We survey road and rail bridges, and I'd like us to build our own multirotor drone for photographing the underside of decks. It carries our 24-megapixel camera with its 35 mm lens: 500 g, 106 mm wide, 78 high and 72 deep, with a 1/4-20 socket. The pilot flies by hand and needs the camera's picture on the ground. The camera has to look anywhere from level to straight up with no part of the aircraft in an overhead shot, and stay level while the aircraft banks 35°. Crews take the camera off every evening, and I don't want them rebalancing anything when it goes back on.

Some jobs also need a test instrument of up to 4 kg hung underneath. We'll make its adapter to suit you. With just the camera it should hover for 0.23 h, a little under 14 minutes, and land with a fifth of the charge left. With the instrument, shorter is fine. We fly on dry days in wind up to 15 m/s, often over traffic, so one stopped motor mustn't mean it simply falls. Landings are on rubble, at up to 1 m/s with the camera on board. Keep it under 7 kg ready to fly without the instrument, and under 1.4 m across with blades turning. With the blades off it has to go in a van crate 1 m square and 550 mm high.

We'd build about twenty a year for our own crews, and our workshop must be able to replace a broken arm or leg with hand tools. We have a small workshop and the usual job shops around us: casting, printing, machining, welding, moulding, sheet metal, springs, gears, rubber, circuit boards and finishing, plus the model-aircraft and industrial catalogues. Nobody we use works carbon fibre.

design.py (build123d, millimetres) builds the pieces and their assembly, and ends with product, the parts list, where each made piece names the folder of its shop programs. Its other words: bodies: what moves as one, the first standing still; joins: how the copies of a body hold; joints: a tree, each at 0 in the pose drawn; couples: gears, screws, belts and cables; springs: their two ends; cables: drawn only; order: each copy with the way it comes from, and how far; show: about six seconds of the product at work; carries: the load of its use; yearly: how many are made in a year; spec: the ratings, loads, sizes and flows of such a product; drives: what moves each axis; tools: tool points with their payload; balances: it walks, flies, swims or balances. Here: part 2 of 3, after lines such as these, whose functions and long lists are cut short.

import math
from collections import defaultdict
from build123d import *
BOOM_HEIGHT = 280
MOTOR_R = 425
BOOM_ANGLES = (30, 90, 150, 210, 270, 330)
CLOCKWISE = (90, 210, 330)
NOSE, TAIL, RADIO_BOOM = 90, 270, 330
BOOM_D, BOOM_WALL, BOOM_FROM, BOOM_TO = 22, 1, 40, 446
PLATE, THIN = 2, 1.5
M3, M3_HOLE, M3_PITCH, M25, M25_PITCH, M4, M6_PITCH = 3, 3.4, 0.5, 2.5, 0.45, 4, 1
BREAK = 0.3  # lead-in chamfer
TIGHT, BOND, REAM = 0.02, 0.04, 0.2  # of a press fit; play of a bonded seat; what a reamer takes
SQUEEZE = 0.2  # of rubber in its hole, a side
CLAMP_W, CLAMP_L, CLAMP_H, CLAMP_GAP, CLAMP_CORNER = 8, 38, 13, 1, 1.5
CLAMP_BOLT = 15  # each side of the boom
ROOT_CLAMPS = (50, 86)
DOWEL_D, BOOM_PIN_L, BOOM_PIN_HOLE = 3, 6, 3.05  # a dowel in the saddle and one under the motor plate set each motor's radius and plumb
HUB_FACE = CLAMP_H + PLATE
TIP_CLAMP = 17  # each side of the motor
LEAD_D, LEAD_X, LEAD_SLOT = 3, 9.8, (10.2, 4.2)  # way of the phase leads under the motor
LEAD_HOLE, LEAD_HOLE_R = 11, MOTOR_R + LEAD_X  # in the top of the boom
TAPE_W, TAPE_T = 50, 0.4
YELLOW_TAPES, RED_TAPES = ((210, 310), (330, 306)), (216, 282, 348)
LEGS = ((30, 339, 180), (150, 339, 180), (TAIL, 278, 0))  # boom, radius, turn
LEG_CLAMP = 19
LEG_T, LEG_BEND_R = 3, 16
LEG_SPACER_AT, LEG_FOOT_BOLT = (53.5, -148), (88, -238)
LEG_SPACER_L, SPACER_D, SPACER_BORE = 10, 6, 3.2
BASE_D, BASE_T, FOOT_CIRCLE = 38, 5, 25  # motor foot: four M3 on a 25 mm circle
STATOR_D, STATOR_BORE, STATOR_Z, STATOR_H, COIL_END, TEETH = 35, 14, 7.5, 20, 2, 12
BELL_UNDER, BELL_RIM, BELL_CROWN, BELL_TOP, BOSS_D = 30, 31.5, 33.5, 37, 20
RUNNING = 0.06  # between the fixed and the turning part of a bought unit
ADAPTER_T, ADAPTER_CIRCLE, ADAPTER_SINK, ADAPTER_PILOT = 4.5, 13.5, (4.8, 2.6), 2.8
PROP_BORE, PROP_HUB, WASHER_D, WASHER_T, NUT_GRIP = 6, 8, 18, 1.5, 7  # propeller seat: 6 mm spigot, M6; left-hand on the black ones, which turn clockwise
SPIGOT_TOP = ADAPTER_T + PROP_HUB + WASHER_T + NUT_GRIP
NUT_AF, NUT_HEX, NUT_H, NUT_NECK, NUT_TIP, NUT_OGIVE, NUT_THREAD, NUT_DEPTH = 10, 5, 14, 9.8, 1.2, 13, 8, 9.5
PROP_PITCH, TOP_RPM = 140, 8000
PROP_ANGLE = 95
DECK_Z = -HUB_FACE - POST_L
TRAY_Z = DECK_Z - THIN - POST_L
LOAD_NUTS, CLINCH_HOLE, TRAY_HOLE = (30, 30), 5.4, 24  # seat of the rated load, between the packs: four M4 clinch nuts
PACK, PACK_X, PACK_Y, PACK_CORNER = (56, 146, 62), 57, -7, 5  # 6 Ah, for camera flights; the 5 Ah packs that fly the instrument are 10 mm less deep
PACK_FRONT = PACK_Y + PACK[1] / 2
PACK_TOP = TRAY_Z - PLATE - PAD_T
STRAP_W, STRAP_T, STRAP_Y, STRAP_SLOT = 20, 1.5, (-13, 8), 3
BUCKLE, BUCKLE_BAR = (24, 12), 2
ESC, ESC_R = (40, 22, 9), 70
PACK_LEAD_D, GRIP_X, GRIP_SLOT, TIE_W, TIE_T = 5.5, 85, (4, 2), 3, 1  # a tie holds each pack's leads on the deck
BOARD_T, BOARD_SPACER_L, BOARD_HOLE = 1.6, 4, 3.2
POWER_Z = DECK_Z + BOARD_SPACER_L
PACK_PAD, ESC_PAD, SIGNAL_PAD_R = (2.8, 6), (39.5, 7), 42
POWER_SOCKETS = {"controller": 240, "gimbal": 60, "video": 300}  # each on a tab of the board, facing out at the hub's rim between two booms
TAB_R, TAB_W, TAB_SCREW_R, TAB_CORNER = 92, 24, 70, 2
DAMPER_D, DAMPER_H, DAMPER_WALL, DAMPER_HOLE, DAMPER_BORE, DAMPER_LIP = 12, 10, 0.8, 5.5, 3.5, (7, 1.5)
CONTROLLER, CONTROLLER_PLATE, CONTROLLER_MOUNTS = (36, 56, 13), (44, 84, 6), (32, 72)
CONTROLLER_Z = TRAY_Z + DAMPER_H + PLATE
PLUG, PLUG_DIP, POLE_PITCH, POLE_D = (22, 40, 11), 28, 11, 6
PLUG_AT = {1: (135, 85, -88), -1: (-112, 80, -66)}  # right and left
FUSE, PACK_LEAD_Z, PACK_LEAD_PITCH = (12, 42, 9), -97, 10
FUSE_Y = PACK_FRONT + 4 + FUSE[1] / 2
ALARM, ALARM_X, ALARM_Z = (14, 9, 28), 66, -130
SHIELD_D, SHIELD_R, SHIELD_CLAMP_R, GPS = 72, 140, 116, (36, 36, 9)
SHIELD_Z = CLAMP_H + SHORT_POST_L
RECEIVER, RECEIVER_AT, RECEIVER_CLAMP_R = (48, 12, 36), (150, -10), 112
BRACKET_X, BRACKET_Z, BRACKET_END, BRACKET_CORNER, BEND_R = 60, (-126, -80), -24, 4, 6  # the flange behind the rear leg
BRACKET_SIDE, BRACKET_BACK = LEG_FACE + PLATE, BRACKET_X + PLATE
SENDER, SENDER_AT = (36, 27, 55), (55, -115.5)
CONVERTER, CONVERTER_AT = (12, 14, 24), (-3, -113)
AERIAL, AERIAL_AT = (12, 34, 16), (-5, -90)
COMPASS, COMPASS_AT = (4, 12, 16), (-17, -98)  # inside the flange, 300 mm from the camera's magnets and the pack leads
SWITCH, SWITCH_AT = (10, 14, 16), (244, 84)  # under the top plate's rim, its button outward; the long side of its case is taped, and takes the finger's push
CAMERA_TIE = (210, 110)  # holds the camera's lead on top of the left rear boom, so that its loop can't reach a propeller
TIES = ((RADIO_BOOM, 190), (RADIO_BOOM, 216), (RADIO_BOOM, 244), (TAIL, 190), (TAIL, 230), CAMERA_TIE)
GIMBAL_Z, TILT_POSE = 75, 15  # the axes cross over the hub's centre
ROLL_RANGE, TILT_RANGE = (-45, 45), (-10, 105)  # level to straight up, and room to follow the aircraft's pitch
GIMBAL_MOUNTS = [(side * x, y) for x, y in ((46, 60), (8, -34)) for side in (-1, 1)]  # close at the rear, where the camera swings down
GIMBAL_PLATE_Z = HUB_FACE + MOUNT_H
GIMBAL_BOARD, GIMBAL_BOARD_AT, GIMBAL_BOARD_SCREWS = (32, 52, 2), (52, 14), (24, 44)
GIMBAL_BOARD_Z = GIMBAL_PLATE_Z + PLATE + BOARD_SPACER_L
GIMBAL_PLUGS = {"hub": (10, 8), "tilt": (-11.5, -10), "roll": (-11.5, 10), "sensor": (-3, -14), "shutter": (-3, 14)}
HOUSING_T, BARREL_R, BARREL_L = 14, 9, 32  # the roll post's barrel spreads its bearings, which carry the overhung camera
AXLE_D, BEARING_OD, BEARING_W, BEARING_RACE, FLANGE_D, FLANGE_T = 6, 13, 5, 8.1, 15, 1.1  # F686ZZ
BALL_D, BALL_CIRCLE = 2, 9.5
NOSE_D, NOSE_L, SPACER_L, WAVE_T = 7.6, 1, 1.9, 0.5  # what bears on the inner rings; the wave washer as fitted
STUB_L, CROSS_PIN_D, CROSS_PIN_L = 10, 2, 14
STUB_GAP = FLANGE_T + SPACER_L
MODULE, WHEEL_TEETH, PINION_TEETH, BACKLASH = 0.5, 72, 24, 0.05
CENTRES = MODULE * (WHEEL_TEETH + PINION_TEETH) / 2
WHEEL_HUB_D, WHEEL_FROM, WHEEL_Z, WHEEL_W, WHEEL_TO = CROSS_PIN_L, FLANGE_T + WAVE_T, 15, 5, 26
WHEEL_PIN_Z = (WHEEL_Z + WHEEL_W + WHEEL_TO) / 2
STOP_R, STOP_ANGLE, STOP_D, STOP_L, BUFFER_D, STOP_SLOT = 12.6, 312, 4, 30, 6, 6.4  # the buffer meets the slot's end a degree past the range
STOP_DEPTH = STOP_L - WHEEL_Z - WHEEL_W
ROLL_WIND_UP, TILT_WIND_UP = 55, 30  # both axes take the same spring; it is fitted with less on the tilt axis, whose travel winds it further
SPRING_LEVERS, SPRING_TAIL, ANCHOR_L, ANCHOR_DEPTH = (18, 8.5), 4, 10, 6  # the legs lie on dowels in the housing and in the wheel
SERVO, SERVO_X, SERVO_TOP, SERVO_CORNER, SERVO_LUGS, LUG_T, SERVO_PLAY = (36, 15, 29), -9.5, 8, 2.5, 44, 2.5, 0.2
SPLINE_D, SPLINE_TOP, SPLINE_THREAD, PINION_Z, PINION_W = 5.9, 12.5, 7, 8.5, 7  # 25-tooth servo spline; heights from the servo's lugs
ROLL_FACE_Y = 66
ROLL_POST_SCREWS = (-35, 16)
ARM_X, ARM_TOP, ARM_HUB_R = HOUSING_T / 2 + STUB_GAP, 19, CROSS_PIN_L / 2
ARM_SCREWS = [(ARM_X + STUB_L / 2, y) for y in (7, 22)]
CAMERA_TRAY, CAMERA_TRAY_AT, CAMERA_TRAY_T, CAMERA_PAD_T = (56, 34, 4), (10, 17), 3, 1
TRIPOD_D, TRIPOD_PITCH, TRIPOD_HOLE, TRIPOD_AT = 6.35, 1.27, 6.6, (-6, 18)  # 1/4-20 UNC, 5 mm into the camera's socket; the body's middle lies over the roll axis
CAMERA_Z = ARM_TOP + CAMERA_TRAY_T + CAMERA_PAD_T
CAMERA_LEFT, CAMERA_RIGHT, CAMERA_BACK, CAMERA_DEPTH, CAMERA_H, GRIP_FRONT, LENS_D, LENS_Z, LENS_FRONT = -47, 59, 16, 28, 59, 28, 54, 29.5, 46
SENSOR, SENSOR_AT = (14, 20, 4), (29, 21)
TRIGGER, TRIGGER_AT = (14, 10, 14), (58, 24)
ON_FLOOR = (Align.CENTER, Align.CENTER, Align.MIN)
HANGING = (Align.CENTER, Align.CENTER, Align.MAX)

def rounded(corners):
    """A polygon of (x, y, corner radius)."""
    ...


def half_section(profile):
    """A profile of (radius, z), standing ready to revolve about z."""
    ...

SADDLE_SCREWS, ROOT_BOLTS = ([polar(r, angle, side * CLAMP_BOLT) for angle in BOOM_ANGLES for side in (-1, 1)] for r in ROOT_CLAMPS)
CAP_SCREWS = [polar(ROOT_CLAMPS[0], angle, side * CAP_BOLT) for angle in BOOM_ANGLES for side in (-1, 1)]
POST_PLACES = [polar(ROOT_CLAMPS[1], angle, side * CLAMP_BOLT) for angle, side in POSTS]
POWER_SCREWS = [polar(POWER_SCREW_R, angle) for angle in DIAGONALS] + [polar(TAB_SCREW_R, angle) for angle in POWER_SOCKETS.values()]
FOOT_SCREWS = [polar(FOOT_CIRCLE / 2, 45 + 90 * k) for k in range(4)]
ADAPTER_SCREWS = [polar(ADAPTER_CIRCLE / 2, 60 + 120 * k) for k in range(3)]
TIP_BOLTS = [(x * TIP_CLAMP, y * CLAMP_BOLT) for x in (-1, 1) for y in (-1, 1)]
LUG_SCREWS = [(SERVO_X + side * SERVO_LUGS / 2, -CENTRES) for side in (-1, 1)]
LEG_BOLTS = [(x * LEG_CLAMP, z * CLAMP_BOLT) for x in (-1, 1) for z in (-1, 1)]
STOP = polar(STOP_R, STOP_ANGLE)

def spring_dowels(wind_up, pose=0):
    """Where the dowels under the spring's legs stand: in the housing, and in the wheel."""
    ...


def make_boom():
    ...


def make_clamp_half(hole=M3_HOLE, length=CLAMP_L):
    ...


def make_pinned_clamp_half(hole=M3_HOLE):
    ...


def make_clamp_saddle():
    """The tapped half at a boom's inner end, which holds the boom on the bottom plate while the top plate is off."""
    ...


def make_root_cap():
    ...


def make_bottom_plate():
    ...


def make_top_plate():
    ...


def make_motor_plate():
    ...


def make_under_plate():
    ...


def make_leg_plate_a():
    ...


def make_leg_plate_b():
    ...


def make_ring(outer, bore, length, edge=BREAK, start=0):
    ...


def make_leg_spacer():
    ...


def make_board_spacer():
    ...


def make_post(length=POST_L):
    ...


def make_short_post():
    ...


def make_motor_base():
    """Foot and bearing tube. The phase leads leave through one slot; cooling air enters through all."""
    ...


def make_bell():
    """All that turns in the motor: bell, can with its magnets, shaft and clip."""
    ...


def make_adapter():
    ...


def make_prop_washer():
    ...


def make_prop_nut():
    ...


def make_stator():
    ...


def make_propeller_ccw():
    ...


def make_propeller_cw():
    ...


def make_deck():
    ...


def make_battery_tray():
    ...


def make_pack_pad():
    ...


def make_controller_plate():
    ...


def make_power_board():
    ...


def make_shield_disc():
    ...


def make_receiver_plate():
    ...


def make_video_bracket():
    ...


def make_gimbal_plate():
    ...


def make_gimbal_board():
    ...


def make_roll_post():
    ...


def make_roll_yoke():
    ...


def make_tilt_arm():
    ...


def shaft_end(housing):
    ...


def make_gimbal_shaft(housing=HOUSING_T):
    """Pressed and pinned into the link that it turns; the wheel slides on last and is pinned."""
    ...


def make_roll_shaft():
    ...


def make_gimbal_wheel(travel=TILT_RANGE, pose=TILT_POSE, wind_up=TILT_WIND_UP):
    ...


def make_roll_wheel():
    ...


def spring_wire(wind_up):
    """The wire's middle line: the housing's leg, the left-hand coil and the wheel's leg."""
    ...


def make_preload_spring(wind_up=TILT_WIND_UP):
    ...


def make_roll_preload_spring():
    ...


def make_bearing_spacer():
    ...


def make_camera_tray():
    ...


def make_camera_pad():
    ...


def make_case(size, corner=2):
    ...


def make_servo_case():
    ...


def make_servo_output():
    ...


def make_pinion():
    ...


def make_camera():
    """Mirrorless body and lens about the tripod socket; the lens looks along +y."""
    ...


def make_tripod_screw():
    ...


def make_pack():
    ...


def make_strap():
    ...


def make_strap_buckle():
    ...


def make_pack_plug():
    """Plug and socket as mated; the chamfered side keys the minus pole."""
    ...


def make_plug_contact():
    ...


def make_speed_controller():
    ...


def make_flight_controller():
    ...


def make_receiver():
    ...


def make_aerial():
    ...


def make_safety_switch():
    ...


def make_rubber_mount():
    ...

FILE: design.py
def make_controller_damper():
    """A hollow ball between two necks, whose lips are pulled through the plates."""
    neck, bore, middle, (lip_d, lip_h) = DAMPER_HOLE / 2, DAMPER_BORE / 2, DAMPER_H / 2, DAMPER_LIP
    with BuildPart() as damper:
        with BuildSketch(Plane.XZ):
            with BuildLine():
                ThreePointArc((lip_d / 2, 0), (DAMPER_D / 2, middle), (lip_d / 2, DAMPER_H))
                ThreePointArc((bore + 1, DAMPER_WALL / 2), (DAMPER_D / 2 - DAMPER_WALL, middle), (bore + 1, DAMPER_H - DAMPER_WALL / 2))
                for z, out in ((0, -1), (DAMPER_H, 1)):
                    Polyline(*[(r, z + out * h) for r, h in ((lip_d / 2, 0), (neck, 0), (neck, PLATE), (lip_d / 2, PLATE), (neck - BREAK, PLATE + lip_h), (bore, PLATE + lip_h),
                                                             (bore, -DAMPER_WALL / 2), (bore + 1, -DAMPER_WALL / 2))])
            make_face()
        revolve()
    return damper.part


def make_tube_end(bore):
    """A grommet, or with no bore a closed cap."""
    inner = BOOM_D / 2 - BOOM_WALL + SQUEEZE
    inside = [(bore / 2, -1.5), (bore / 2, 6)] if bore else [(0, -1.5), (0, 0), (inner - 1.5, 0), (inner - 1.5, 6)]
    with BuildPart() as end:
        revolve(half_section([*inside, (inner - 0.8, 6), (inner, 5), (inner, 0), (BOOM_D / 2, 0), (BOOM_D / 2, -1), (BOOM_D / 2 - 0.5, -1.5)]))
    return end.part


def make_lead_sleeve():
    """Lines the phase leads' way from the motor's foot into the boom."""
    length, width = LEAD_SLOT
    with BuildPart() as sleeve:
        with BuildSketch(Plane.XY.offset(BASE_T)):
            SlotOverall(length, width, rotation=90)
            SlotOverall(3 * LEAD_D, LEAD_D, rotation=90, mode=Mode.SUBTRACT)
        extrude(amount=BOOM_D / 2 - 3 - HUB_FACE - BASE_T)
    return sleeve.part


def make_tape():
    return make_ring(BOOM_D + 2 * TAPE_T, BOOM_D + BOND, TAPE_W, 0.1)


def make_cable_tie():
    loop = lambda t: [Circle(BOOM_D / 2 + t).edge(), (Pos(0, -BOOM_D / 2 - 2) * Circle(3.5 + t)).edge()]
    return make_tie(make_hull(loop(TIE_T)), make_hull(loop(0)))


def make_lead_tie():
    y = PACK_PAD[1] + PACK_LEAD_D / 2
    loop = lambda t: rounded([(-y - t, -THIN - t, t), (y + t, -THIN - t, t), (y + t, PACK_LEAD_D + t, PACK_LEAD_D / 2 + t), (-y - t, PACK_LEAD_D + t, PACK_LEAD_D / 2 + t)])
    return make_tie(loop(TIE_T), loop(0))


def make_tie(outer, inner):
    with BuildPart() as tie:
        extrude(Plane.YZ * outer, amount=TIE_W / 2, both=True)
        with Locations((0, 0, inner.bounding_box().min.Y)):
            Box(4.5, 4.5, 3.5, align=HANGING)
        extrude(Plane.YZ * inner, amount=TIE_W, both=True, mode=Mode.SUBTRACT)
    return tie.part


# ================================================================ standard parts
def make_screw(d, length, head, key):
    """head: its profile of (radius, z) from the shank to the top."""
    top = head[-1][1]
    with BuildPart() as screw:
        revolve(half_section([(0, -length), (0.38 * d, -length), (d / 2, 0.12 * d - length), *head, (0, top)]))
        with BuildSketch(Plane.XY.offset(top)):
            RegularPolygon(key / 2, 6, major_radius=False)
        extrude(amount=-0.4 * d, mode=Mode.SUBTRACT)
    return screw.part


def make_cap_screw(d, length):
    r = {M25: 2.25, M3: 2.75}[d]
    return make_screw(d, length, [(d / 2, 0), (r, 0), (r, 0.9 * d), (0.9 * r, d)], d - 0.5)


def make_button_screw(length):
    return make_screw(M3, length, [(M3 / 2, 0), (2.85, 0), (2.85, 0.25), (2.6, 0.66), (1.3, 1.65)], 2)


def make_countersunk_screw(length):
    return make_screw(M3, length, [(M3 / 2, -1.86), (3.36, 0)], 2)


def make_set_screw(d, length):
    return make_screw(d, length, [(d / 2, 0)], d / 2)


def make_pin(d, length):
    with BuildPart() as pin:
        Cylinder(d / 2, length, align=ON_FLOOR)
        chamfer(pin.edges().filter_by(GeomType.CIRCLE), BREAK)
    return pin.part


def make_clinch_nut():
    with BuildPart() as nut:
        Cylinder(7.9 / 2, 2, align=ON_FLOOR)
        Cylinder(CLINCH_HOLE / 2, 0.9, align=HANGING)
        Hole(M4 / 2)
    return nut.part


def make_lock_nut():
    with BuildPart() as nut:
        with BuildSketch():
            RegularPolygon(5.5 / 2, 6, major_radius=False)
        extrude(amount=2.4)
        with Locations((0, 0, 2.4)):
            Cone(2.6, 2.2, 1.6, align=ON_FLOOR)
        Hole(M3 / 2)
    return nut.part


def make_inner_ring():
    """With the row of balls, which holds it in the outer ring."""
    with BuildPart() as ring:
        add(make_ring(BEARING_RACE, AXLE_D, BEARING_W, 0.05, FLANGE_T - BEARING_W))
        with Locations((0, 0, FLANGE_T - BEARING_W / 2)):
            Torus(BALL_CIRCLE / 2, BALL_D / 2)
    return ring.part


def make_outer_ring():
    """The flange stands on z = 0."""
    with BuildPart() as ring:
        add(make_ring(BEARING_OD, BEARING_RACE + 0.1, BEARING_W, 0.15, FLANGE_T - BEARING_W))
        add(make_ring(FLANGE_D, BEARING_RACE + 0.1, FLANGE_T, 0.1))
        with Locations((0, 0, FLANGE_T - BEARING_W / 2)):
            Torus(BALL_CIRCLE / 2, (BALL_D + RUNNING) / 2, mode=Mode.SUBTRACT)
    return ring.part


# ================================================================ layout, and the order of assembly
AIR = Pos(0, 0, BOOM_HEIGHT)
FLIP = Rot(180, 0, 0)
ALONG_X = Rot(0, 90, 0)
UP, DOWN = [0, 0, 1], [0, 0, -1]
places, bodies = defaultdict(list), defaultdict(list, frame=[])
joins, joints, couples, drives, springs, cables, order = [], [], [], [], [], [], []


def put(piece, where, body="frame"):
    """Places one more copy of a piece and gives its name."""
    places[piece].append(where)
    bodies[body].append(copy := f"{piece}-{len(places[piece])}")
    return copy


def point(frame, *xyz):
    return [round(v, 3) for v in (frame * Pos(*xyz)).position]


def way(frame, *xyz):
    return [round(v, 5) for v in (frame * Pos(*xyz)).position - frame.position]


def step(copies, source=None, travel=20):
    copies = [copies] if isinstance(copies, str) else list(copies)
    return {"put": copies, "from": source, "travel": travel} if source else {"put": copies}


def wound(*copies):
    return {"put": list(copies), "in_place": "wound"}


def group(name, *steps):
    order.append({"group": name, "steps": list(steps)})
    return "@" + name


def on_boom(angle, radius=0):
    return AIR * Rot(0, 0, angle) * Pos(radius, 0, 0)


def clamp_pair(frame, boom, upper="Clamp half", lower="Clamp half"):
    """The half on the frame's +z side, and the other."""
    halves = put(upper, frame), put(lower, frame * FLIP)
    joins.extend([half, boom, "clamp"] for half in halves)
    return halves


def pressed(piece, where, into, body="frame"):
    joins.append([copy := put(piece, where, body), into, "press"])
    return copy


def taped(piece, where, on, body="frame"):
    joins.append([copy := put(piece, where, body), on, "glue"])
    return copy


def rotor_drive(number, angle):
    """A motor on its plate, with the clamp bolts under its rim; gives the steps, and its propeller's pieces."""
    m, rotor = on_boom(angle, MOTOR_R) * Pos(0, 0, HUB_FACE), f"rotor {number}"
    hand, colour = ("CW", "Black") if angle in CLOCKWISE else ("CCW", "Bright")
    base, stator, bell = put("Motor base", m), put("Stator", m), put("Bell", m, rotor)
    seat = m * Pos(0, 0, BELL_TOP)
    adapter = put(f"{colour} adapter", seat, rotor)
    adapter_screws = [put("Cap screw M2.5x6", seat * Pos(x, y, ADAPTER_T - ADAPTER_SINK[1]), rotor) for x, y in ADAPTER_SCREWS]
    propeller = put(f"Propeller {hand}", seat * Pos(0, 0, ADAPTER_T) * Rot(0, 0, PROP_ANGLE - angle), rotor)
    washer = put("Propeller washer", seat * Pos(0, 0, ADAPTER_T + PROP_HUB), rotor)
    nut = put(f"{colour} propeller nut", seat * Pos(0, 0, ADAPTER_T + PROP_HUB + WASHER_T), rotor)
    plate = put("Motor plate", m * Pos(0, 0, -PLATE))
    bolts = [put("Cap screw M3x40", m * Pos(x, y)) for x, y in TIP_BOLTS]
    screws = [put("Button screw M3x6", m * Pos(x, y, -PLATE) * FLIP) for x, y in FOOT_SCREWS]
    lead_sleeve = put("Lead sleeve", m * Pos(LEAD_X, 0, 0))
    joins.append([lead_sleeve, base, "glue"])
    joints.append({"name": rotor, "type": "hinge", "on": "frame", "moves": rotor, "at": point(m, 0, 0, BELL_UNDER / 2), "axis": DOWN if hand == "CW" else UP})
    drives.append({"joint": rotor, "by": [stator, bell], "rated": 0.42, "peak": 0.68, "speed": TOP_RPM * 6})  # 0.0212 N m/A at 21 and 33 A, less 1 A of idle current
    motor = group(f"motor {number}", step([base, stator, bell]), step(lead_sleeve, DOWN), step(adapter, UP), step(adapter_screws, UP))
    return [step(plate), step(bolts, UP, 45), step(motor, UP), step(screws, DOWN)], (propeller, washer, nut)


def arm(number, angle):
    """A boom with its motor; gives the boom, its group and its propeller's pieces."""
    motor_steps, propeller = rotor_drive(number, angle)
    boom, tip = put("Boom", on_boom(angle)), on_boom(angle, MOTOR_R)
    grommet, cap = pressed("Grommet", on_boom(angle, BOOM_FROM) * ALONG_X, boom), pressed("End cap", on_boom(angle + 180, -BOOM_TO) * ALONG_X, boom)
    upper, lower = zip(clamp_pair(tip * Pos(-TIP_CLAMP, 0, 0), boom, "Pinned clamp half"), clamp_pair(tip * Pos(TIP_CLAMP, 0, 0), boom))
    pin = pressed("Boom pin", tip * Pos(-TIP_CLAMP, 0, CLAMP_H) * FLIP, upper[0])
    under = put("Under plate", tip * Pos(0, 0, -CLAMP_H - THIN))
    nuts = [put("Lock nut", tip * Pos(x, y, -CLAMP_H - THIN) * FLIP) for x, y in TIP_BOLTS]
    mount = group(f"mount {number}", *motor_steps, step(upper, DOWN, 45), step(pin, DOWN))
    built = group(f"arm {number}", step(boom), step(grommet, way(tip, -1, 0, 0)), step(cap, way(tip, 1, 0, 0)), step(mount, UP, 45),
                  step(lower, DOWN, 30), step(under, DOWN), step(nuts, DOWN))
    return boom, built, propeller


def board_on_spacers(piece, frame, screws, plate_t):
    """The board, and the steps that bolt it to the plate under it."""
    board = put(piece, frame)
    spacers = [put("Board spacer", frame * Pos(x, y, -BOARD_SPACER_L)) for x, y in screws]
    bolts = [put("Button screw M3x12", frame * Pos(x, y, BOARD_T)) for x, y in screws]
    nuts = [put("Lock nut", frame * Pos(x, y, -BOARD_SPACER_L - plate_t) * FLIP) for x, y in screws]
    return board, [step(spacers, UP), step(board, UP), step(bolts, UP), step(nuts, DOWN)]


def grid(pitches):
    return [(x * pitches[0] / 2, y * pitches[1] / 2) for x in (-1, 1) for y in (-1, 1)]


def gimbal_drive(axis, frame, housing, carrier, length, link, pieces, travel, pose, wind_up):
    """One axis, whose shaft turns link. Gives the steps that fit the shaft into the link, that fill the housing, and that close the drive on the shaft."""
    out, back, spindle, motor = way(frame, 0, 0, 1), way(frame, 0, 0, -1), frame * Rot(0, 0, -pose), frame * Pos(0, -CENTRES, BOARD_SPACER_L)
    shaft, wheel = pressed(pieces[0], spindle, link, axis), put(pieces[1], spindle, axis)
    stub_pin, wheel_pin = (pressed("Cross pin", spindle * Pos(-CROSS_PIN_L / 2, 0, z) * ALONG_X, hub, axis) for z, hub in ((shaft_end(length) + STUB_L / 2, link), (WHEEL_PIN_Z, wheel)))
    near, far = ([pressed("Gimbal bearing outer ring", seat, housing, carrier), put("Gimbal bearing inner ring", seat, axis)] for seat in (frame, frame * Pos(0, 0, -length) * FLIP))
    spacer, washer = put("Bearing spacer", frame * Pos(0, 0, -length - STUB_GAP), axis), put("Wave washer", frame * Pos(0, 0, FLANGE_T), axis)
    stop = pressed("Stop pin", frame * Pos(*STOP, -STOP_DEPTH), housing, carrier)
    buffer = taped("Stop buffer", frame * Pos(*STOP, WHEEL_Z), stop, carrier)
    in_housing, in_wheel = spring_dowels(wind_up, pose)
    anchor = pressed("Spring dowel", frame * Pos(*in_housing, -ANCHOR_DEPTH), housing, carrier)
    dowel = pressed("Spring dowel", spindle * Pos(*in_wheel, WHEEL_Z + WHEEL_W - ANCHOR_L), wheel, axis)
    spring, (fixed_leg, _, moving_leg) = put(pieces[2], frame, carrier), spring_wire(wind_up)
    spline = motor * Rot(0, 0, 180 / PINION_TEETH + pose * WHEEL_TEETH / PINION_TEETH)
    case, output = put("Servo case", motor, carrier), put("Servo output", spline, f"{axis} pinion")
    lug_spacers = [put("Board spacer", frame * Pos(x, y), carrier) for x, y in LUG_SCREWS]
    lug_screws = [put("Button screw M3x12", frame * Pos(x, y, BOARD_SPACER_L + LUG_T), carrier) for x, y in LUG_SCREWS]
    pinion = put("Pinion", spline, f"{axis} pinion")
    pinion_screw = put("Button screw M3x8", motor * Pos(0, 0, PINION_Z + PINION_W), f"{axis} pinion")
    about = [abs(v) for v in out]
    joints.append({"name": axis, "type": "hinge", "on": carrier, "moves": axis, "at": point(frame, 0, 0, -length / 2), "axis": about, "range": [end - pose for end in travel]})
    joints.append({"name": f"{axis} pinion", "type": "hinge", "on": carrier, "moves": f"{axis} pinion", "at": point(motor, 0, 0, SERVO_TOP / 2), "axis": about})
    couples.append({"follows": f"{axis} pinion", "drive": axis, "ratio": -WHEEL_TEETH / PINION_TEETH, "between": [pinion, wheel]})
    springs.append({"copy": spring, "from": [carrier, point(frame, *(fixed_leg @ 0))], "to": [axis, point(frame, *(moving_leg @ 1))]})
    drives.append({"joint": axis, "by": [case, output], "rated": 0.85, "peak": 2.7, "speed": 100})  # 3 x the servo's 0.3 and 1.0 N m, less the mesh's loss
    across, geared = way(spindle, 1, 0, 0), group(f"{axis} wheel", step(wheel), step(dowel, out))
    return ([step(shaft, out), step(stub_pin, across), step(spacer, out, 60)],
            [step(far, back), step(near, out), step([stop, anchor], out), step(buffer, out), step(lug_spacers, out), step([case, output], out, 30), step(lug_screws, out)],
            [step(washer, out, 30), step(spring, out, 30), step(geared, out, 30), step(wheel_pin, across), step(pinion, out), step(pinion_screw, out)])


def leg(number, angle, radius, turn):
    """One plate is laid flat with its bolts, which carry its clamp halves and the spacer to the boom, and then guide the rest; gives the steps."""
    frame = on_boom(angle, radius) * Rot(0, 0, turn)
    side_a, side_b = way(frame, 0, 1, 0), way(frame, 0, -1, 0)
    facing = lambda x, y, z, side: frame * Pos(x, y, z) * Rot(-90 * side, 0, 0)
    plate_a, plate_b = put("Leg plate A", frame), put("Leg plate B", frame)
    halves_a, halves_b = zip(*[clamp_pair(facing(x, 0, 0, 1), booms[angle]) for x in (-LEG_CLAMP, LEG_CLAMP)])
    spacer = put("Leg spacer", facing(LEG_SPACER_AT[0], -LEG_SPACER_L / 2, LEG_SPACER_AT[1], 1))
    bolts, nuts = [], []
    for (x, z), half, screw in [*[(spot, CLAMP_H, "Cap screw M3x40") for spot in LEG_BOLTS], (LEG_SPACER_AT, LEG_SPACER_L / 2, "Cap screw M3x25"), (LEG_FOOT_BOLT, 0, "Button screw M3x12")]:
        bracket = PLATE * (angle == TAIL and z == -CLAMP_BOLT)
        bolts.append(put(screw, facing(x, -half - LEG_T, z, -1)))
        nuts.append(put("Lock nut", facing(x, half + LEG_T + bracket, z, 1)))
    first_half = group(f"leg {number}", step(plate_b), step(bolts, side_b, 45), step(halves_b, side_a, 45), step(spacer, side_a, 30))
    steps = [step(first_half, side_b, 45), step(halves_a, side_a, 30), step(plate_a, side_a)]
    if angle == TAIL:
        steps.append(step(put("Video bracket", frame), side_a, 45))
    return steps + [step(nuts, side_a, 12)]


# Arms
booms, arms, propellers = {}, [], []
for number, angle in enumerate(BOOM_ANGLES, 1):
    booms[angle], built, propeller = arm(number, angle)
    arms.append(built)
    propellers.append(propeller)

# Hub
bottom_plate, top_plate = put("Bottom plate", AIR * Pos(0, 0, -HUB_FACE)), put("Top plate", AIR * Pos(0, 0, CLAMP_H))
root_upper, root_lower = zip(*[clamp_pair(on_boom(angle, r), booms[angle], *halves) for angle in BOOM_ANGLES for r, halves in zip(ROOT_CLAMPS, (("Root cap", "Clamp saddle"), ()))])
root_pins = [pressed("Boom pin", on_boom(angle, ROOT_CLAMPS[0]) * Pos(0, 0, -CLAMP_H), saddle) for angle, saddle in zip(BOOM_ANGLES, root_lower[::2])]
saddle_screws = [put("Button screw M3x6", AIR * Pos(x, y, -HUB_FACE) * FLIP) for x, y in SADDLE_SCREWS]
clamp_screws = [put("Cap screw M3x20", AIR * Pos(x, y, CLAMP_H)) for x, y in SADDLE_SCREWS]
cap_screws = [put("Button screw M3x8", AIR * Pos(x, y, HUB_FACE)) for x, y in CAP_SCREWS]
root_bolts = [put("Cap screw M3x35", AIR * Pos(x, y, HUB_FACE)) for x, y in ROOT_BOLTS]
root_nuts = [put("Lock nut", AIR * Pos(x, y, -HUB_FACE) * FLIP) for x, y in ROOT_BOLTS if (x, y) not in POST_PLACES]
gimbal_mounts = [put("Rubber mount", AIR * Pos(x, y, HUB_FACE)) for x, y in GIMBAL_MOUNTS]
mount_screws = [put("Button screw M3x5", AIR * Pos(x, y, CLAMP_H) * FLIP) for x, y in GIMBAL_MOUNTS]
gimbal_screws = [put("Button screw M3x5", AIR * Pos(x, y, GIMBAL_PLATE_Z + PLATE)) for x, y in GIMBAL_MOUNTS]
SWITCH_BOX = on_boom(*SWITCH_AT) * Pos(0, 0, CLAMP_H - SWITCH[0] / 2) * ALONG_X
switch = taped("Safety switch", SWITCH_BOX, top_plate)
lid = group("top plate", step(top_plate), step(gimbal_mounts, UP), step(mount_screws, DOWN), step(switch, DOWN))

# Deck: power board and speed controllers
upper_posts, lower_posts = ([put("Post", AIR * Pos(x, y, z)) for x, y in POST_PLACES] for z in (DECK_Z, TRAY_Z))
post_studs = [put("Set screw M3x16", AIR * Pos(x, y, DECK_Z - THIN / 2 - 8) * FLIP) for x, y in POST_PLACES]
deck_plate = put("Deck", AIR * Pos(0, 0, DECK_Z - THIN))
power_board, power_steps = board_on_spacers("Power board", AIR * Pos(0, 0, POWER_Z), POWER_SCREWS, THIN)
escs = [taped("Speed controller", on_boom(angle, ESC_R) * Pos(0, 0, DECK_Z + ESC[2] / 2), deck_plate) for angle in BOOM_ANGLES]
lead_ties = [put("Lead tie", AIR * Pos(side * GRIP_X, 0, DECK_Z)) for side in (1, -1)]
joins.extend([tie, deck_plate, "tie"] for tie in lead_ties)
deck = group("deck", step(deck_plate), *power_steps, step(escs, UP), wound(*lead_ties))

# Tray: flight controller above, packs below
tray_plate = put("Battery tray", AIR * Pos(0, 0, TRAY_Z - PLATE))
load_nuts = [pressed("Clinch nut", AIR * Pos(x, y, TRAY_Z), tray_plate) for x, y in grid(LOAD_NUTS)]
controller_plate = put("Controller plate", AIR * Pos(0, 0, CONTROLLER_Z - PLATE))
dampers = [put("Controller damper", AIR * Pos(x, y, TRAY_Z)) for x, y in grid(CONTROLLER_MOUNTS)]
joins.extend([damper, plate, "snap"] for damper in dampers for plate in (tray_plate, controller_plate))
controller = taped("Flight controller", AIR * Pos(0, 0, CONTROLLER_Z + CONTROLLER[2] / 2), controller_plate)
pads = [taped("Pack pad", AIR * Pos(side * PACK_X, 0, PACK_TOP), tray_plate) for side in (1, -1)]
tray = group("tray", step(tray_plate), step(load_nuts, UP), step(dampers, UP), step(controller_plate, UP), step(controller, UP), step(pads, DOWN))
tray_screws = [put("Button screw M3x8", AIR * Pos(x, y, TRAY_Z - PLATE) * FLIP) for x, y in POST_PLACES]
packs, straps, buckles, alarms, plugs, fuses = [], [], [], [], [], []
for side in (1, -1):
    packs.append(pack := put("Pack", AIR * Pos(side * PACK_X, PACK_Y, PACK_TOP - PACK[2] / 2)))
    for colour, y in zip(("Black", "Red"), STRAP_Y):
        straps.append(strap := put(f"{colour} strap", AIR * Pos(side * PACK_X, y, 0)))
        joins.extend([[strap, pack, "tie"], [strap, tray_plate, "tie"]])  # drawn tight and closed by hook and loop
    buckles.append(put("Strap buckle", AIR * Pos(side * PACK_X - PACK[0] / 2 - STRAP_T, STRAP_Y[0], PACK_TOP - PACK[2] + BUCKLE[1] / 2)))
    alarms.append(taped("Cell alarm", AIR * Pos(side * ALARM_X, PACK_FRONT + ALARM[1] / 2, ALARM_Z), pack))
    fuses.append(put("Pack fuse", AIR * Pos(side * (PACK_X + PACK_LEAD_PITCH / 2), FUSE_Y, PACK_LEAD_Z)))
    at = AIR * Pos(*PLUG_AT[side]) * Rot(-PLUG_DIP, 90 + 90 * side, 0)
    plugs += [put("Pack plug", at), *[put("Plug contact", at * Pos(pole * POLE_PITCH / 2, 0, 0)) for pole in (1, -1)]]

# Gimbal
CROSS = AIR * Pos(0, 0, GIMBAL_Z)
ROLL_DRIVE = CROSS * Plane((0, ROLL_FACE_Y, 0), x_dir=(-1, 0, 0), z_dir=(0, 1, 0)).location
TILT_DRIVE = CROSS * Plane((-HOUSING_T / 2, 0, 0), x_dir=(0, -1, 0), z_dir=(-1, 0, 0)).location
CRADLE = CROSS * Rot(TILT_POSE, 0, 0)
CAMERA = CRADLE * Pos(*TRIPOD_AT, CAMERA_Z)
GIMBAL_PCB = AIR * Pos(*GIMBAL_BOARD_AT, GIMBAL_BOARD_Z)
roll_post, yoke, tilt_arm = put("Roll post", ROLL_DRIVE), put("Roll yoke", TILT_DRIVE, "roll"), put("Tilt arm", CRADLE, "tilt")
roll_shaft, roll_housing, roll_gears = gimbal_drive("roll", ROLL_DRIVE, roll_post, "frame", BARREL_L, yoke, ("Roll shaft", "Roll wheel", "Roll preload spring"), ROLL_RANGE, 0, ROLL_WIND_UP)
tilt_shaft, tilt_housing, tilt_gears = gimbal_drive("tilt", TILT_DRIVE, yoke, "roll", HOUSING_T, tilt_arm, ("Gimbal shaft", "Gimbal wheel", "Preload spring"), TILT_RANGE, TILT_POSE, TILT_WIND_UP)
camera_tray = put("Camera tray", CRADLE * Pos(0, 0, ARM_TOP), "tilt")
arm_screws = [put("Countersunk screw M3x8", CRADLE * Pos(x, y, ARM_TOP + CAMERA_TRAY_T), "tilt") for x, y in ARM_SCREWS]
camera_pad = taped("Camera pad", CRADLE * Pos(0, 0, ARM_TOP + CAMERA_TRAY_T), camera_tray, "tilt")
sensor = taped("Inertial sensor", CRADLE * Pos(*SENSOR_AT, ARM_TOP - SENSOR[2] / 2), camera_tray, "tilt")
camera, tripod_screw = put("Camera", CAMERA, "tilt"), put("Tripod screw", CRADLE * Pos(*TRIPOD_AT, ARM_TOP) * FLIP, "tilt")
trigger = taped("Shutter trigger", CAMERA * Pos(TRIGGER_AT[0] - 3, GRIP_FRONT + TRIGGER[1] / 2, TRIGGER_AT[1]), camera, "tilt")
gimbal_plate = put("Gimbal plate", AIR * Pos(0, 0, GIMBAL_PLATE_Z))
post_screws = [put("Button screw M3x8", AIR * Pos(-x, ROLL_FACE_Y - HOUSING_T / 2, GIMBAL_PLATE_Z) * FLIP) for x in ROLL_POST_SCREWS]
gimbal_board, board_steps = board_on_spacers("Gimbal board", GIMBAL_PCB, grid(GIMBAL_BOARD_SCREWS), PLATE)
cradle_up, cradle_down = way(CRADLE, 0, 0, 1), way(CRADLE, 0, 0, -1)
cradle = group("cradle", step(tilt_arm), *tilt_shaft, step(camera_tray, cradle_up), step(arm_screws, cradle_up), step(camera_pad, cradle_up), step(sensor, cradle_down),
               step(camera, cradle_up), step(tripod_screw, cradle_down), step(trigger, way(CRADLE, 0, 1, 0)))
tilt_unit = group("tilt unit", step(yoke), *roll_shaft, *tilt_housing, step(cradle, [1, 0, 0], 80), *tilt_gears)
roll_unit = group("roll unit", step(roll_post), *roll_housing)
gimbal = group("gimbal", step(gimbal_plate), *board_steps, step(roll_unit, UP), step(post_screws, DOWN))

# Satellite module on the rear boom, receiver on the right rear boom
at = on_boom(TAIL, SHIELD_CLAMP_R)
shield_upper, shield_lower = clamp_pair(at, booms[TAIL])
shield_posts = [put("Short post", at * Pos(0, side * CLAMP_BOLT, CLAMP_H)) for side in (-1, 1)]
shield_bolts = [put("Cap screw M3x35", at * Pos(0, side * CLAMP_BOLT, -CLAMP_H) * FLIP) for side in (-1, 1)]
shield_clamp = group("shield clamp", step(shield_lower), step(shield_bolts, DOWN, 40))
shield = put("Shield disc", on_boom(TAIL, SHIELD_R) * Pos(0, 0, SHIELD_Z))
shield_screws = [put("Button screw M3x5", at * Pos(0, side * CLAMP_BOLT, SHIELD_Z + THIN)) for side in (-1, 1)]
gps = taped("Satellite module", on_boom(TAIL, SHIELD_R) * Pos(0, 0, SHIELD_Z + THIN + GPS[2] / 2), shield)
at = on_boom(RADIO_BOOM, RECEIVER_CLAMP_R) * Rot(90, 0, 0)
aft, fore = way(at, 0, 0, 1), way(at, 0, 0, -1)
radio_aft, radio_fore = clamp_pair(at, booms[RADIO_BOOM])
radio_plate = put("Receiver plate", at * Pos(0, 0, CLAMP_H))
radio_bolts = [put("Cap screw M3x35", at * Pos(0, side * CLAMP_BOLT, CLAMP_H + THIN)) for side in (-1, 1)]
radio_nuts = [put("Lock nut", at * Pos(0, side * CLAMP_BOLT, -CLAMP_H) * FLIP) for side in (-1, 1)]
radio_clamp = group("radio clamp", step(radio_plate), step(radio_bolts, aft, 40), step(radio_aft, fore, 40))
RECEIVER_BOX = on_boom(RADIO_BOOM, RECEIVER_AT[0]) * Pos(0, -CLAMP_H - THIN - RECEIVER[1] / 2, RECEIVER_AT[1])
receiver = taped("Receiver", RECEIVER_BOX, radio_plate)

# Legs, and the video link on the rear one
leg_steps = [one for number, place in enumerate(LEGS, 1) for one in leg(number, *place)]
REAR_LEG = on_boom(*LEGS[2][:2])
sender = taped("Video sender", REAR_LEG * Pos(SENDER_AT[0], BRACKET_SIDE + SENDER[1] / 2, SENDER_AT[1]), "Video bracket-1")
converter = taped("Video converter", REAR_LEG * Pos(BRACKET_BACK + CONVERTER[0] / 2, *CONVERTER_AT), "Video bracket-1")
aerial = taped("Video aerial", REAR_LEG * Pos(BRACKET_BACK + AERIAL[0] / 2, *AERIAL_AT), "Video bracket-1")

compass = taped("Compass", REAR_LEG * Pos(BRACKET_X - COMPASS[0] / 2, *COMPASS_AT), "Video bracket-1")

# Marker tape tells the pilot nose from tail; ties hold the leads
tapes = [taped("Yellow marker", on_boom(angle, r) * ALONG_X, booms[angle]) for angle, r in YELLOW_TAPES]
tapes += [taped("Red marker", on_boom(NOSE, r) * ALONG_X, booms[NOSE]) for r in RED_TAPES]
ties = [put("Cable tie", on_boom(*tie) * (FLIP if tie == CAMERA_TIE else Location())) for tie in TIES]
joins.extend([tie, booms[angle], "tie"] for tie, (angle, _) in zip(ties, TIES))

order += [step(bottom_plate), step(root_lower, UP), step(saddle_screws, DOWN), step(root_pins, UP), *[step(built, UP, 40) for built in arms], step(root_upper, UP), step(clamp_screws, UP, 25),
          step(lid, UP), step(cap_screws, UP), step(root_bolts, UP, 45),
          step(root_nuts, DOWN), step(upper_posts, DOWN), step(post_studs, DOWN), step(deck, DOWN, 40), step(lower_posts, DOWN), step(tray, DOWN, 40), step(tray_screws, DOWN),
          *leg_steps, step(sender, [1, 0, 0]), step([converter, aerial], [0, -1, 0]), step(compass, [-1, 0, 0]),
          step(shield_clamp, DOWN, 45), step(shield_upper, UP, 30), step(shield_posts, UP), step(shield, UP), step(shield_screws, UP), step(gps, UP),
          step(radio_clamp, aft, 40), step(radio_fore, fore, 25), step(radio_nuts, fore), step(receiver, DOWN, 45),
          step(gimbal, UP, 30), step(gimbal_screws, UP), step(tilt_unit, [0, -1, 0], 60), *roll_gears,
          wound(*tapes), wound(*ties), step(packs, DOWN), wound(*straps), step(buckles, DOWN), step(alarms, [0, 1, 0]), step(fuses, [0, 1, 0]), step(plugs, DOWN),
          *[step(pieces, UP) for pieces in zip(*propellers)]]


# ================================================================ harness
def lead(d, colour, *corners):
    """A cable along straight runs between corners (body, point), which it rounds as widely as they allow, up to six diameters."""
    owners, spots = [body for body, _ in corners], [Vector(*spot) for _, spot in corners]
    runs = [b - a for a, b in zip(spots, spots[1:])]
    needs = [0, *[math.tan(math.radians(a.get_angle(b)) / 2) for a, b in zip(runs, runs[1:])], 0]
    room = [run.length / max(needs[k] + needs[k + 1], 1e-9) for k, run in enumerate(runs)]
    through = [(owners[0], spots[0], runs[0])]
    for k in range(1, len(runs)):
        back = min(6 * d, room[k - 1], room[k]) * needs[k]
        through += [(owners[k], spots[k] - runs[k - 1].normalized() * back, runs[k - 1]), (owners[k], spots[k] + runs[k].normalized() * back, runs[k])]
    through.append((owners[-1], spots[-1], runs[-1]))
    through = [now for now, then in zip(through, through[1:]) if (then[1] - now[1]).length > 0.2] + through[-1:]
    cables.append({"d": d, "finish": f"{colour} rubber", "through": [[body, [round(v, 2) for v in spot], [round(v, 4) for v in run.normalized()]] for body, spot, run in through]})


def cores(d, colours, pitch, *corners):
    """Single leads side by side, each a pitch further than the last."""
    for k, colour in enumerate(colours):
        lead(d, colour, *[(body, Vector(*spot) + Vector(*pitch) * (k - (len(colours) - 1) / 2)) for body, spot in corners])


def via(frame, *spots, body="frame"):
    return [(body, point(frame, *spot)) for spot in spots]


POWER_TOP, ESC_IN, ESC_OUT = POWER_Z + BOARD_T, ESC_R - ESC[0] / 2, ESC_R + ESC[0] / 2
ESC_Z, PORT_Z, PORT_Y = DECK_Z + ESC[2] / 2, CONTROLLER_Z + CONTROLLER[2] / 2, 1 - CONTROLLER[1] / 2
for angle in BOOM_ANGLES:
    for y, colour in zip((-LEAD_D, 0, LEAD_D), ("black", "yellow", "red")):
        lead(LEAD_D, colour, *via(on_boom(angle), (LEAD_HOLE_R, y, HUB_FACE + STATOR_Z - COIL_END), (LEAD_HOLE_R, y, -4), (LEAD_HOLE_R - 14, y, -4), (370, y, 0),
                                  (17, y, 0), (17, y, -22), (ESC_OUT + 10, y, -22), (ESC_OUT + 10, y, ESC_Z), (ESC_OUT, y, ESC_Z)))
    for y, colour in ((ESC_PAD[1], "red"), (-ESC_PAD[1], "black")):
        lead(3.5, colour, *via(on_boom(angle), (ESC_PAD[0], y, POWER_TOP + 0.5), (ESC_IN, y, POWER_TOP + 2)))
    lead(1.5, "white", *via(on_boom(angle), (SIGNAL_PAD_R, 0, POWER_TOP + 0.8), (ESC_IN, 0, POWER_TOP + 0.8)))

for side, plug in zip(PLUG_AT, places["Pack plug"]):
    at_pack = lambda pole, *ys: via(AIR, *[(side * (PACK_X + pole * PACK_LEAD_PITCH / 2), y, PACK_LEAD_Z) for y in ys])
    for pole, colour in ((1, "red"), (-1, "black")):
        x, y, high, low = pole * POLE_PITCH / 2, pole * PACK_PAD[1], POWER_TOP + 4, DECK_Z + PACK_LEAD_D / 2
        lead(PACK_LEAD_D, colour, *via(AIR, (side * PACK_PAD[0], y, POWER_TOP), (side * 14, y, high), (side * 50, y, high), (side * 70, y, low), (side * (116 - 5 * pole), y, low)),
             *via(plug, (x, -50, 0), (x, -PLUG[1] / 2, 0)))
        lead(PACK_LEAD_D, colour, *via(plug, (x, PLUG[1] / 2, 0), (x, 56 - 4 * pole, 0)), *at_pack(pole, 136 - 4 * pole, FUSE_Y + FUSE[1] / 2 if pole > 0 else PACK_FRONT))
    lead(PACK_LEAD_D, "red", *at_pack(1, FUSE_Y - FUSE[1] / 2, PACK_FRONT))
    cores(1.2, ("black", "white", "red"), (0, 0, 1.5), *via(AIR, (side * 40, PACK_FRONT, -110), (side * 40, PACK_FRONT + 20, -110), (side * ALARM_X, PACK_FRONT + 20, -124), (side * ALARM_X, PACK_FRONT + ALARM[1], -124)))

rim = lambda name, *spots: via(on_boom(POWER_SOCKETS[name], TAB_R) * Pos(0, 0, POWER_TOP + 3), (-3, 0, 0), *spots)
cores(1.5, ("red", "black", "grey"), (2.2, -1.2, 0), *rim("controller", (12, 0, 0), (12, 0, PORT_Z - POWER_TOP - 3)), *via(AIR, (-12, -48, PORT_Z), (-12, PORT_Y, PORT_Z)))
lead(2, "black", *via(RECEIVER_BOX, (-RECEIVER[0] / 2, 0, 0), (-30, 0, 0), (-30, -6, PORT_Z - RECEIVER_AT[1])), *via(AIR, (12, -50, PORT_Z), (12, PORT_Y, PORT_Z)))
lead(2, "black", *via(AIR, (-GPS[0] / 2, -SHIELD_R, SHIELD_Z + 6), (-46, -SHIELD_R, SHIELD_Z + 6), (-46, -108, PORT_Z), (0, -70, PORT_Z), (0, PORT_Y, PORT_Z)))
lead(1.5, "red", *via(SWITCH_BOX, (0, -SWITCH[1] / 2, 0), (0, -13, 0), (4, -18, 18), (CLAMP_H - SWITCH[0] / 2 - PORT_Z, -18, 18)), *via(AIR, (-36, -20, PORT_Z), (-CONTROLLER[0] / 2, -20, PORT_Z)))
lead(1.5, "black", *via(REAR_LEG, (BRACKET_X - COMPASS[0] / 2, COMPASS_AT[0], COMPASS_AT[1] + COMPASS[2] / 2), (BRACKET_X - COMPASS[0] / 2, COMPASS_AT[0], -74), (0, -22, -40), (-28, -22, -28)),
     *via(AIR, (0, -238, -15.6), (0, -160, -15.6), (6, -120, PORT_Z), (6, PORT_Y, PORT_Z)))
cores(1.5, ("black", "red"), (1.5, 0.6, 0), *rim("video", (16, 0, 0)), *via(AIR, (40, -170, -80), (32, -270, -150)),
      *via(REAR_LEG, (SENDER_AT[0], 32, -170), (SENDER_AT[0], 32, SENDER_AT[1] - SENDER[2] / 2)))
CONVERTER_X = BRACKET_BACK + CONVERTER[0] / 2
lead(2.5, "black", *via(CAMERA, (CAMERA_LEFT - 18, -3, 32), (CAMERA_LEFT - 27, -3, 32), (CAMERA_LEFT - 42, 14, 38), body="tilt"),
     *via(AIR, (-126, 40, 118)), *via(on_boom(*CAMERA_TIE), (-30, 6, 48), (-11, 0, 13.2), (12, 0, 13.2), (17, 24, 6)),
     *via(AIR, (-64, -100, -50), (-22, -108, -40), (-1.4, -172, -13.2), (-1.4, -238, -13.2), (-30, -256, -36)),
     *via(REAR_LEG, (CONVERTER_X, -34, CONVERTER_AT[1]), (CONVERTER_X, CONVERTER_AT[0] - CONVERTER[1] / 2, CONVERTER_AT[1])))
cores(1.2, ("red", "black", "yellow"), (0, 0, 1.3), *via(REAR_LEG, (CONVERTER_X, CONVERTER_AT[0] + CONVERTER[1] / 2, CONVERTER_AT[1]), (CONVERTER_X, BRACKET_SIDE, CONVERTER_AT[1])))
lead(3, "black", *via(REAR_LEG, (CONVERTER_X, AERIAL_AT[0] + AERIAL[1] / 2, -93), (CONVERTER_X, BRACKET_SIDE, -93)))

SERVO_CORES = ("black", "red", "black")
socket = lambda name, rise: via(GIMBAL_PCB, (*GIMBAL_PLUGS[name], BOARD_T + rise), (*GIMBAL_PLUGS[name], BOARD_T))
servo_lead = lambda frame, body: via(frame * Pos(SERVO_X - 11, -CENTRES, BOARD_SPACER_L + SERVO_TOP - SERVO[2]), (0, 0, 0), (0, 0, -5), body=body)
HUB_SOCKET = (GIMBAL_PLUGS["hub"][1], BOARD_T + 3)
cores(1.8, ("red", "black", "yellow"), (-1.1, 1.6, 0), *rim("gimbal", (14, 0, 0), (14, 0, 60)), *via(GIMBAL_PCB, (36, 30, BOARD_T), (36, *HUB_SOCKET), (GIMBAL_BOARD[0] / 2 - 4, *HUB_SOCKET)))
# The leads that cross the axes hang in loops beside the yoke, clear of its swing
cores(1.3, SERVO_CORES, (0.8, 0.8, 0.8), *servo_lead(ROLL_DRIVE, "frame"), *via(AIR, (36, 40, 44), (38, 32, 51)), *socket("roll", 18))
cores(1.3, SERVO_CORES, (0.8, 0.8, 0.8), *servo_lead(TILT_DRIVE, "roll"), *via(CROSS, (20, 14, -39), body="roll"), *via(AIR, (31, -7, 35), (39, -6, 49)), *socket("tilt", 18))
lead(1.5, "black", *via(CRADLE, (SENSOR_AT[0], SENSOR_AT[1] - SENSOR[1] / 2, ARM_TOP - 2), (SENSOR_AT[0], 2, ARM_TOP - 2), (SENSOR_AT[0], 2, 0), body="tilt"),
     *via(AIR, (38, 18, 52), (56, 32, 46), (66, 12, 46)), *socket("sensor", 11))
lead(3, "black", *via(CAMERA, (TRIGGER_AT[0] - 3, GRIP_FRONT + TRIGGER[1] / 2, TRIGGER_AT[1] - TRIGGER[2] / 2), (TRIGGER_AT[0] - 3, GRIP_FRONT + TRIGGER[1] / 2, -2), (46, 8, -16), body="tilt"),
     *via(CROSS, (19, 41, -15), body="roll"), *via(AIR, (28, 43, 35), (60, 45, 35), (66, 30, 44)), *socket("shutter", 12))

if __name__ == "__main__":
    def copies(piece, shape):
        return [where * shape for where in places[piece]]

    adapter, prop_nut, tape, strap = make_adapter(), make_prop_nut(), make_tape(), make_strap()
    assembly = Compound(children=[
        *copies("Bottom plate", make_bottom_plate()),  # Bottom plate
        *copies("Top plate", make_top_plate()),  # Top plate
        *copies("Boom", make_boom()),  # Boom
        *copies("Clamp half", make_clamp_half()),  # Clamp half
        *copies("Pinned clamp half", make_pinned_clamp_half()),  # Pinned clamp half
        *copies("Clamp saddle", make_clamp_saddle()),  # Clamp saddle
        *copies("Root cap", make_root_cap()),  # Root cap
        *copies("Motor plate", make_motor_plate()),  # Motor plate
        *copies("Under plate", make_under_plate()),  # Under plate
        *copies("Leg plate A", make_leg_plate_a()),  # Leg plate A
        *copies("Leg plate B", make_leg_plate_b()),  # Leg plate B
        *copies("Leg spacer", make_leg_spacer()),  # Leg spacer
        *copies("Black adapter", adapter),  # Black adapter
        *copies("Bright adapter", adapter),  # Bright adapter
        *copies("Propeller washer", make_prop_washer()),  # Propeller washer
        *copies("Black propeller nut", prop_nut),  # Black propeller nut
        *copies("Bright propeller nut", prop_nut),  # Bright propeller nut
        *copies("Post", make_post()),  # Post
        *copies("Short post", make_short_post()),  # Short post
        *copies("Deck", make_deck()),  # Deck
        *copies("Board spacer", make_board_spacer()),  # Board spacer
        *copies("Power board", make_power_board()),  # Power board
        *copies("Battery tray", make_battery_tray()),  # Battery tray
        *copies("Pack pad", make_pack_pad()),  # Pack pad
        *copies("Controller plate", make_controller_plate()),  # Controller plate
        *copies("Shield disc", make_shield_disc()),  # Shield disc
        *copies("Receiver plate", make_receiver_plate()),  # Receiver plate
        *copies("Video bracket", make_video_bracket()),  # Video bracket
        *copies("Gimbal plate", make_gimbal_plate()),  # Gimbal plate
        *copies("Gimbal board", make_gimbal_board()),  # Gimbal board
        *copies("Roll post", make_roll_post()),  # Roll post
        *copies("Roll yoke", make_roll_yoke()),  # Roll yoke
        *copies("Tilt arm", make_tilt_arm()),  # Tilt arm
        *copies("Gimbal shaft", make_gimbal_shaft()),  # Gimbal shaft
        *copies("Gimbal wheel", make_gimbal_wheel()),  # Gimbal wheel
        *copies("Roll shaft", make_roll_shaft()),  # Roll shaft
        *copies("Roll wheel", make_roll_wheel()),  # Roll wheel
        *copies("Preload spring", make_preload_spring()),  # Preload spring
        *copies("Roll preload spring", make_roll_preload_spring()),  # Roll preload spring
        *copies("Bearing spacer", make_bearing_spacer()),  # Bearing spacer
        *copies("Camera tray", make_camera_tray()),  # Camera tray
        *copies("Camera pad", make_camera_pad()),  # Camera pad
        *copies("Motor base", make_motor_base()),  # Motor base
        *copies("Bell", make_bell()),  # Bell
        *copies("Stator", make_stator()),  # Stator
        *copies("Propeller CW", make_propeller_cw()),  # Propeller CW
        *copies("Propeller CCW", make_propeller_ccw()),  # Propeller CCW
        *copies("Servo case", make_servo_case()),  # Servo case
        *copies("Servo output", make_servo_output()),  # Servo output
        *copies("Pinion", make_pinion()),  # Pinion
        *copies("Camera", make_camera()),  # Camera
        *copies("Tripod screw", make_tripod_screw()),  # Tripod screw
        *copies("Inertial sensor", make_case(SENSOR, 0.5)),  # Inertial sensor
        *copies("Shutter trigger", make_case(TRIGGER, 1)),  # Shutter trigger
        *copies("Pack", make_pack()),  # Pack
        *copies("Black strap", strap),  # Black strap
        *copies("Red strap", strap),  # Red strap
        *copies("Strap buckle", make_strap_buckle()),  # Strap buckle
        *copies("Pack plug", make_pack_plug()),  # Pack plug
        *copies("Plug contact", make_plug_contact()),  # Plug contact
        *copies("Pack fuse", make_case(FUSE, 2)),  # Pack fuse
        *copies("Cell alarm", make_case(ALARM)),  # Cell alarm
        *copies("Speed controller", make_speed_controller()),  # Speed controller
        *copies("Flight controller", make_flight_controller()),  # Flight controller
        *copies("Satellite module", make_case(GPS, 3)),  # Satellite module
        *copies("Compass", make_case(COMPASS, 1)),  # Compass
        *copies("Receiver", make_receiver()),  # Receiver
        *copies("Video sender", make_case(SENDER)),  # Video sender
        *copies("Video converter", make_case(CONVERTER, 1.5)),  # Video converter
        *copies("Video aerial", make_aerial()),  # Video aerial
        *copies("Safety switch", make_safety_switch()),  # Safety switch
        *copies("Rubber mount", make_rubber_mount()),  # Rubber mount
        *copies("Controller damper", make_controller_damper()),  # Controller damper
        *copies("Stop buffer", make_ring(BUFFER_D, STOP_D + BOND, WHEEL_W)),  # Stop buffer
        *copies("Grommet", make_tube_end(14)),  # Grommet
        *copies("Lead sleeve", make_lead_sleeve()),  # Lead sleeve
        *copies("End cap", make_tube_end(0)),  # End cap
        *copies("Yellow marker", tape),  # Yellow marker
        *copies("Red marker", tape),  # Red marker
        *copies("Cable tie", make_cable_tie()),  # Cable tie
        *copies("Lead tie", make_lead_tie()),  # Lead tie
        *copies("Gimbal bearing inner ring", make_inner_ring()),  # Gimbal bearing inner ring
        *copies("Gimbal bearing outer ring", make_outer_ring()),  # Gimbal bearing outer ring
        *copies("Stop pin", make_pin(STOP_D, STOP_L)),  # Stop pin
        *copies("Wave washer", make_ring(NOSE_D, AXLE_D + 0.1, WAVE_T, 0.05)),  # Wave washer
        *copies("Cross pin", make_pin(CROSS_PIN_D, CROSS_PIN_L)),  # Cross pin
        *copies("Spring dowel", make_pin(DOWEL_D, ANCHOR_L)),  # Spring dowel
        *copies("Boom pin", make_pin(DOWEL_D, BOOM_PIN_L)),  # Boom pin
        *copies("Clinch nut", make_clinch_nut()),  # Clinch nut
        *copies("Lock nut", make_lock_nut()),  # Lock nut
        *copies("Cap screw M3x40", make_cap_screw(M3, 40)),  # Cap screw M3x40
        *copies("Cap screw M3x35", make_cap_screw(M3, 35)),  # Cap screw M3x35
        *copies("Cap screw M3x25", make_cap_screw(M3, 25)),  # Cap screw M3x25
        *copies("Cap screw M3x20", make_cap_screw(M3, 20)),  # Cap screw M3x20
        *copies("Cap screw M2.5x6", make_cap_screw(M25, 6)),  # Cap screw M2.5x6
        *copies("Button screw M3x12", make_button_screw(12)),  # Button screw M3x12
        *copies("Button screw M3x6", make_button_screw(6)),  # Button screw M3x6
        *copies("Button screw M3x8", make_button_screw(8)),  # Button screw M3x8
        *copies("Button screw M3x5", make_button_screw(5)),  # Button screw M3x5
        *copies("Countersunk screw M3x8", make_countersunk_screw(8)),  # Countersunk screw M3x8
        *copies("Set screw M3x16", make_set_screw(M3, 16)),  # Set screw M3x16
    ])

ALU, BLACK, BRIGHT = "aluminium 6061-T6", "black anodised", "aluminium"


def made(folder, material=ALU, finish=BLACK, **more):
    return {"folder": folder, "material": material, "finish": finish, **more}


def unit(name, finish, grams, material="ABS", **more):
    return {"bought": name, "finish": finish, "material": material, "grams": grams, **more}


def thread(male, d, pitch, z0, z1, at=(0, 0)):
    return {"male": male, "d": d, "pitch": pitch, "from": [*at, z0], "to": [*at, z1]}


# The black adapters and nuts are cut left-hand, which a thread's entry can't say
SPIGOT_THREAD = [thread(True, PROP_BORE, M6_PITCH, SPIGOT_TOP, ADAPTER_T + PROP_HUB)]
SPINNER_THREAD = [thread(False, PROP_BORE, M6_PITCH, 0, NUT_THREAD)]
MOTOR_NAME = "brushless outrunner motor 3520, 22.2 V 730 W, 450 rpm/V, 21 A rated, 33 A peak, dynamically balanced"
SERVO_NAME = "digital servo 6.5 V 1.5 A, 0.3 N m rated, 1.0 N m stall, 360 degrees of travel, 300 degrees/s, steel gears, magnetic encoder"
PLUG_NAME = "anti-spark plug and socket XT90-S, 90 A, 120 A in bursts, polarised"
STRAP_NAME = "hook-and-loop strap 20 x 300, black, with steel buckle"
BEARING_NAME = "flanged ball bearing F686ZZ, 6 x 13 x 5, radial play MC4"
ROTORS = [f"rotor {number}" for number in range(1, len(BOOM_ANGLES) + 1)]
spin = lambda turns: {rotor: 360 * turns for rotor in ROTORS}

product = {
    "name": "Bridge inspection hexacopter",
    "yearly": 20,
    "pieces": {
        "Bottom plate": made("bottom_plate"), "Top plate": made("top_plate"), "Boom": made("boom"), "Clamp half": made("clamp_half"), "Pinned clamp half": made("pinned_clamp_half"),
        "Clamp saddle": made("clamp_saddle"), "Root cap": made("root_cap"), "Motor plate": made("motor_plate"), "Under plate": made("under_plate"),
        "Leg plate A": made("leg_plate_a", "aluminium 7075-T6"), "Leg plate B": made("leg_plate_b", "aluminium 7075-T6"), "Leg spacer": made("leg_spacer"),
        "Black adapter": made("adapter_left", threads=SPIGOT_THREAD), "Bright adapter": made("adapter", finish=BRIGHT, threads=SPIGOT_THREAD),
        "Propeller washer": made("prop_washer", finish=BRIGHT),
        "Black propeller nut": made("prop_nut_left", threads=SPINNER_THREAD), "Bright propeller nut": made("prop_nut", finish=BRIGHT, threads=SPINNER_THREAD),
        "Post": made("post"), "Short post": made("short_post"), "Deck": made("deck"),
        "Board spacer": made("board_spacer"),
        "Power board": made("power_board", "FR4", "black plastic"), "Gimbal board": made("gimbal_board", "FR4", "black plastic"),
        "Battery tray": made("battery_tray"), "Pack pad": made("pack_pad", "rubber EPDM", "black rubber"), "Controller plate": made("controller_plate"),
        "Shield disc": made("shield_disc"), "Receiver plate": made("receiver_plate"), "Video bracket": made("video_bracket"),
        "Gimbal plate": made("gimbal_plate"), "Roll post": made("roll_post"), "Roll yoke": made("roll_yoke"), "Tilt arm": made("tilt_arm"),
        "Gimbal shaft": made("gimbal_shaft", "stainless steel 420", "stainless steel"), "Gimbal wheel": made("gimbal_wheel", "alloy steel 42CrMo4", "blackened steel"),
        "Roll shaft": made("roll_shaft", "stainless steel 420", "stainless steel"), "Roll wheel": made("roll_wheel", "alloy steel 42CrMo4", "blackened steel"),
        "Preload spring": made("preload_spring", "spring steel", "zinc steel"), "Roll preload spring": made("roll_preload_spring", "spring steel", "zinc steel"),
        "Bearing spacer": made("bearing_spacer", finish=BRIGHT), "Camera tray": made("camera_tray"), "Camera pad": made("camera_pad", "rubber EPDM", "black rubber"),

        "Motor base": unit(MOTOR_NAME, BLACK, 22, "aluminium", threads=[thread(False, M3, M3_PITCH, 0, BASE_T, at) for at in FOOT_SCREWS]),
        "Stator": unit(MOTOR_NAME, "copper", 94, "copper"),
        "Bell": unit(MOTOR_NAME, BLACK, 76, "steel", threads=[thread(False, M25, M25_PITCH, BELL_TOP, BELL_UNDER, at) for at in ADAPTER_SCREWS]),
        "Propeller CW": unit("composite propeller 15 x 5.5 inch, clockwise", "#b8babf plastic", 27, "PA6-GF30"),
        "Propeller CCW": unit("composite propeller 15 x 5.5 inch, anticlockwise", "#b8babf plastic", 27, "PA6-GF30"),
        "Servo case": unit(SERVO_NAME, BLACK, 38, "aluminium"),
        "Servo output": unit(SERVO_NAME, "steel", 2, "steel", threads=[thread(False, M3, M3_PITCH, SPLINE_TOP, SPLINE_TOP - SPLINE_THREAD)]),
        "Pinion": unit("hardened steel servo pinion, module 0.5, 24 teeth, 25-tooth spline", "blackened steel", 5, "steel"),
        "Camera": unit("mirrorless camera, 24 megapixels, with 35 mm lens and its own cell", "#1c1d21 plastic", 500, threads=[thread(False, TRIPOD_D, TRIPOD_PITCH, 0, 6.5)]),
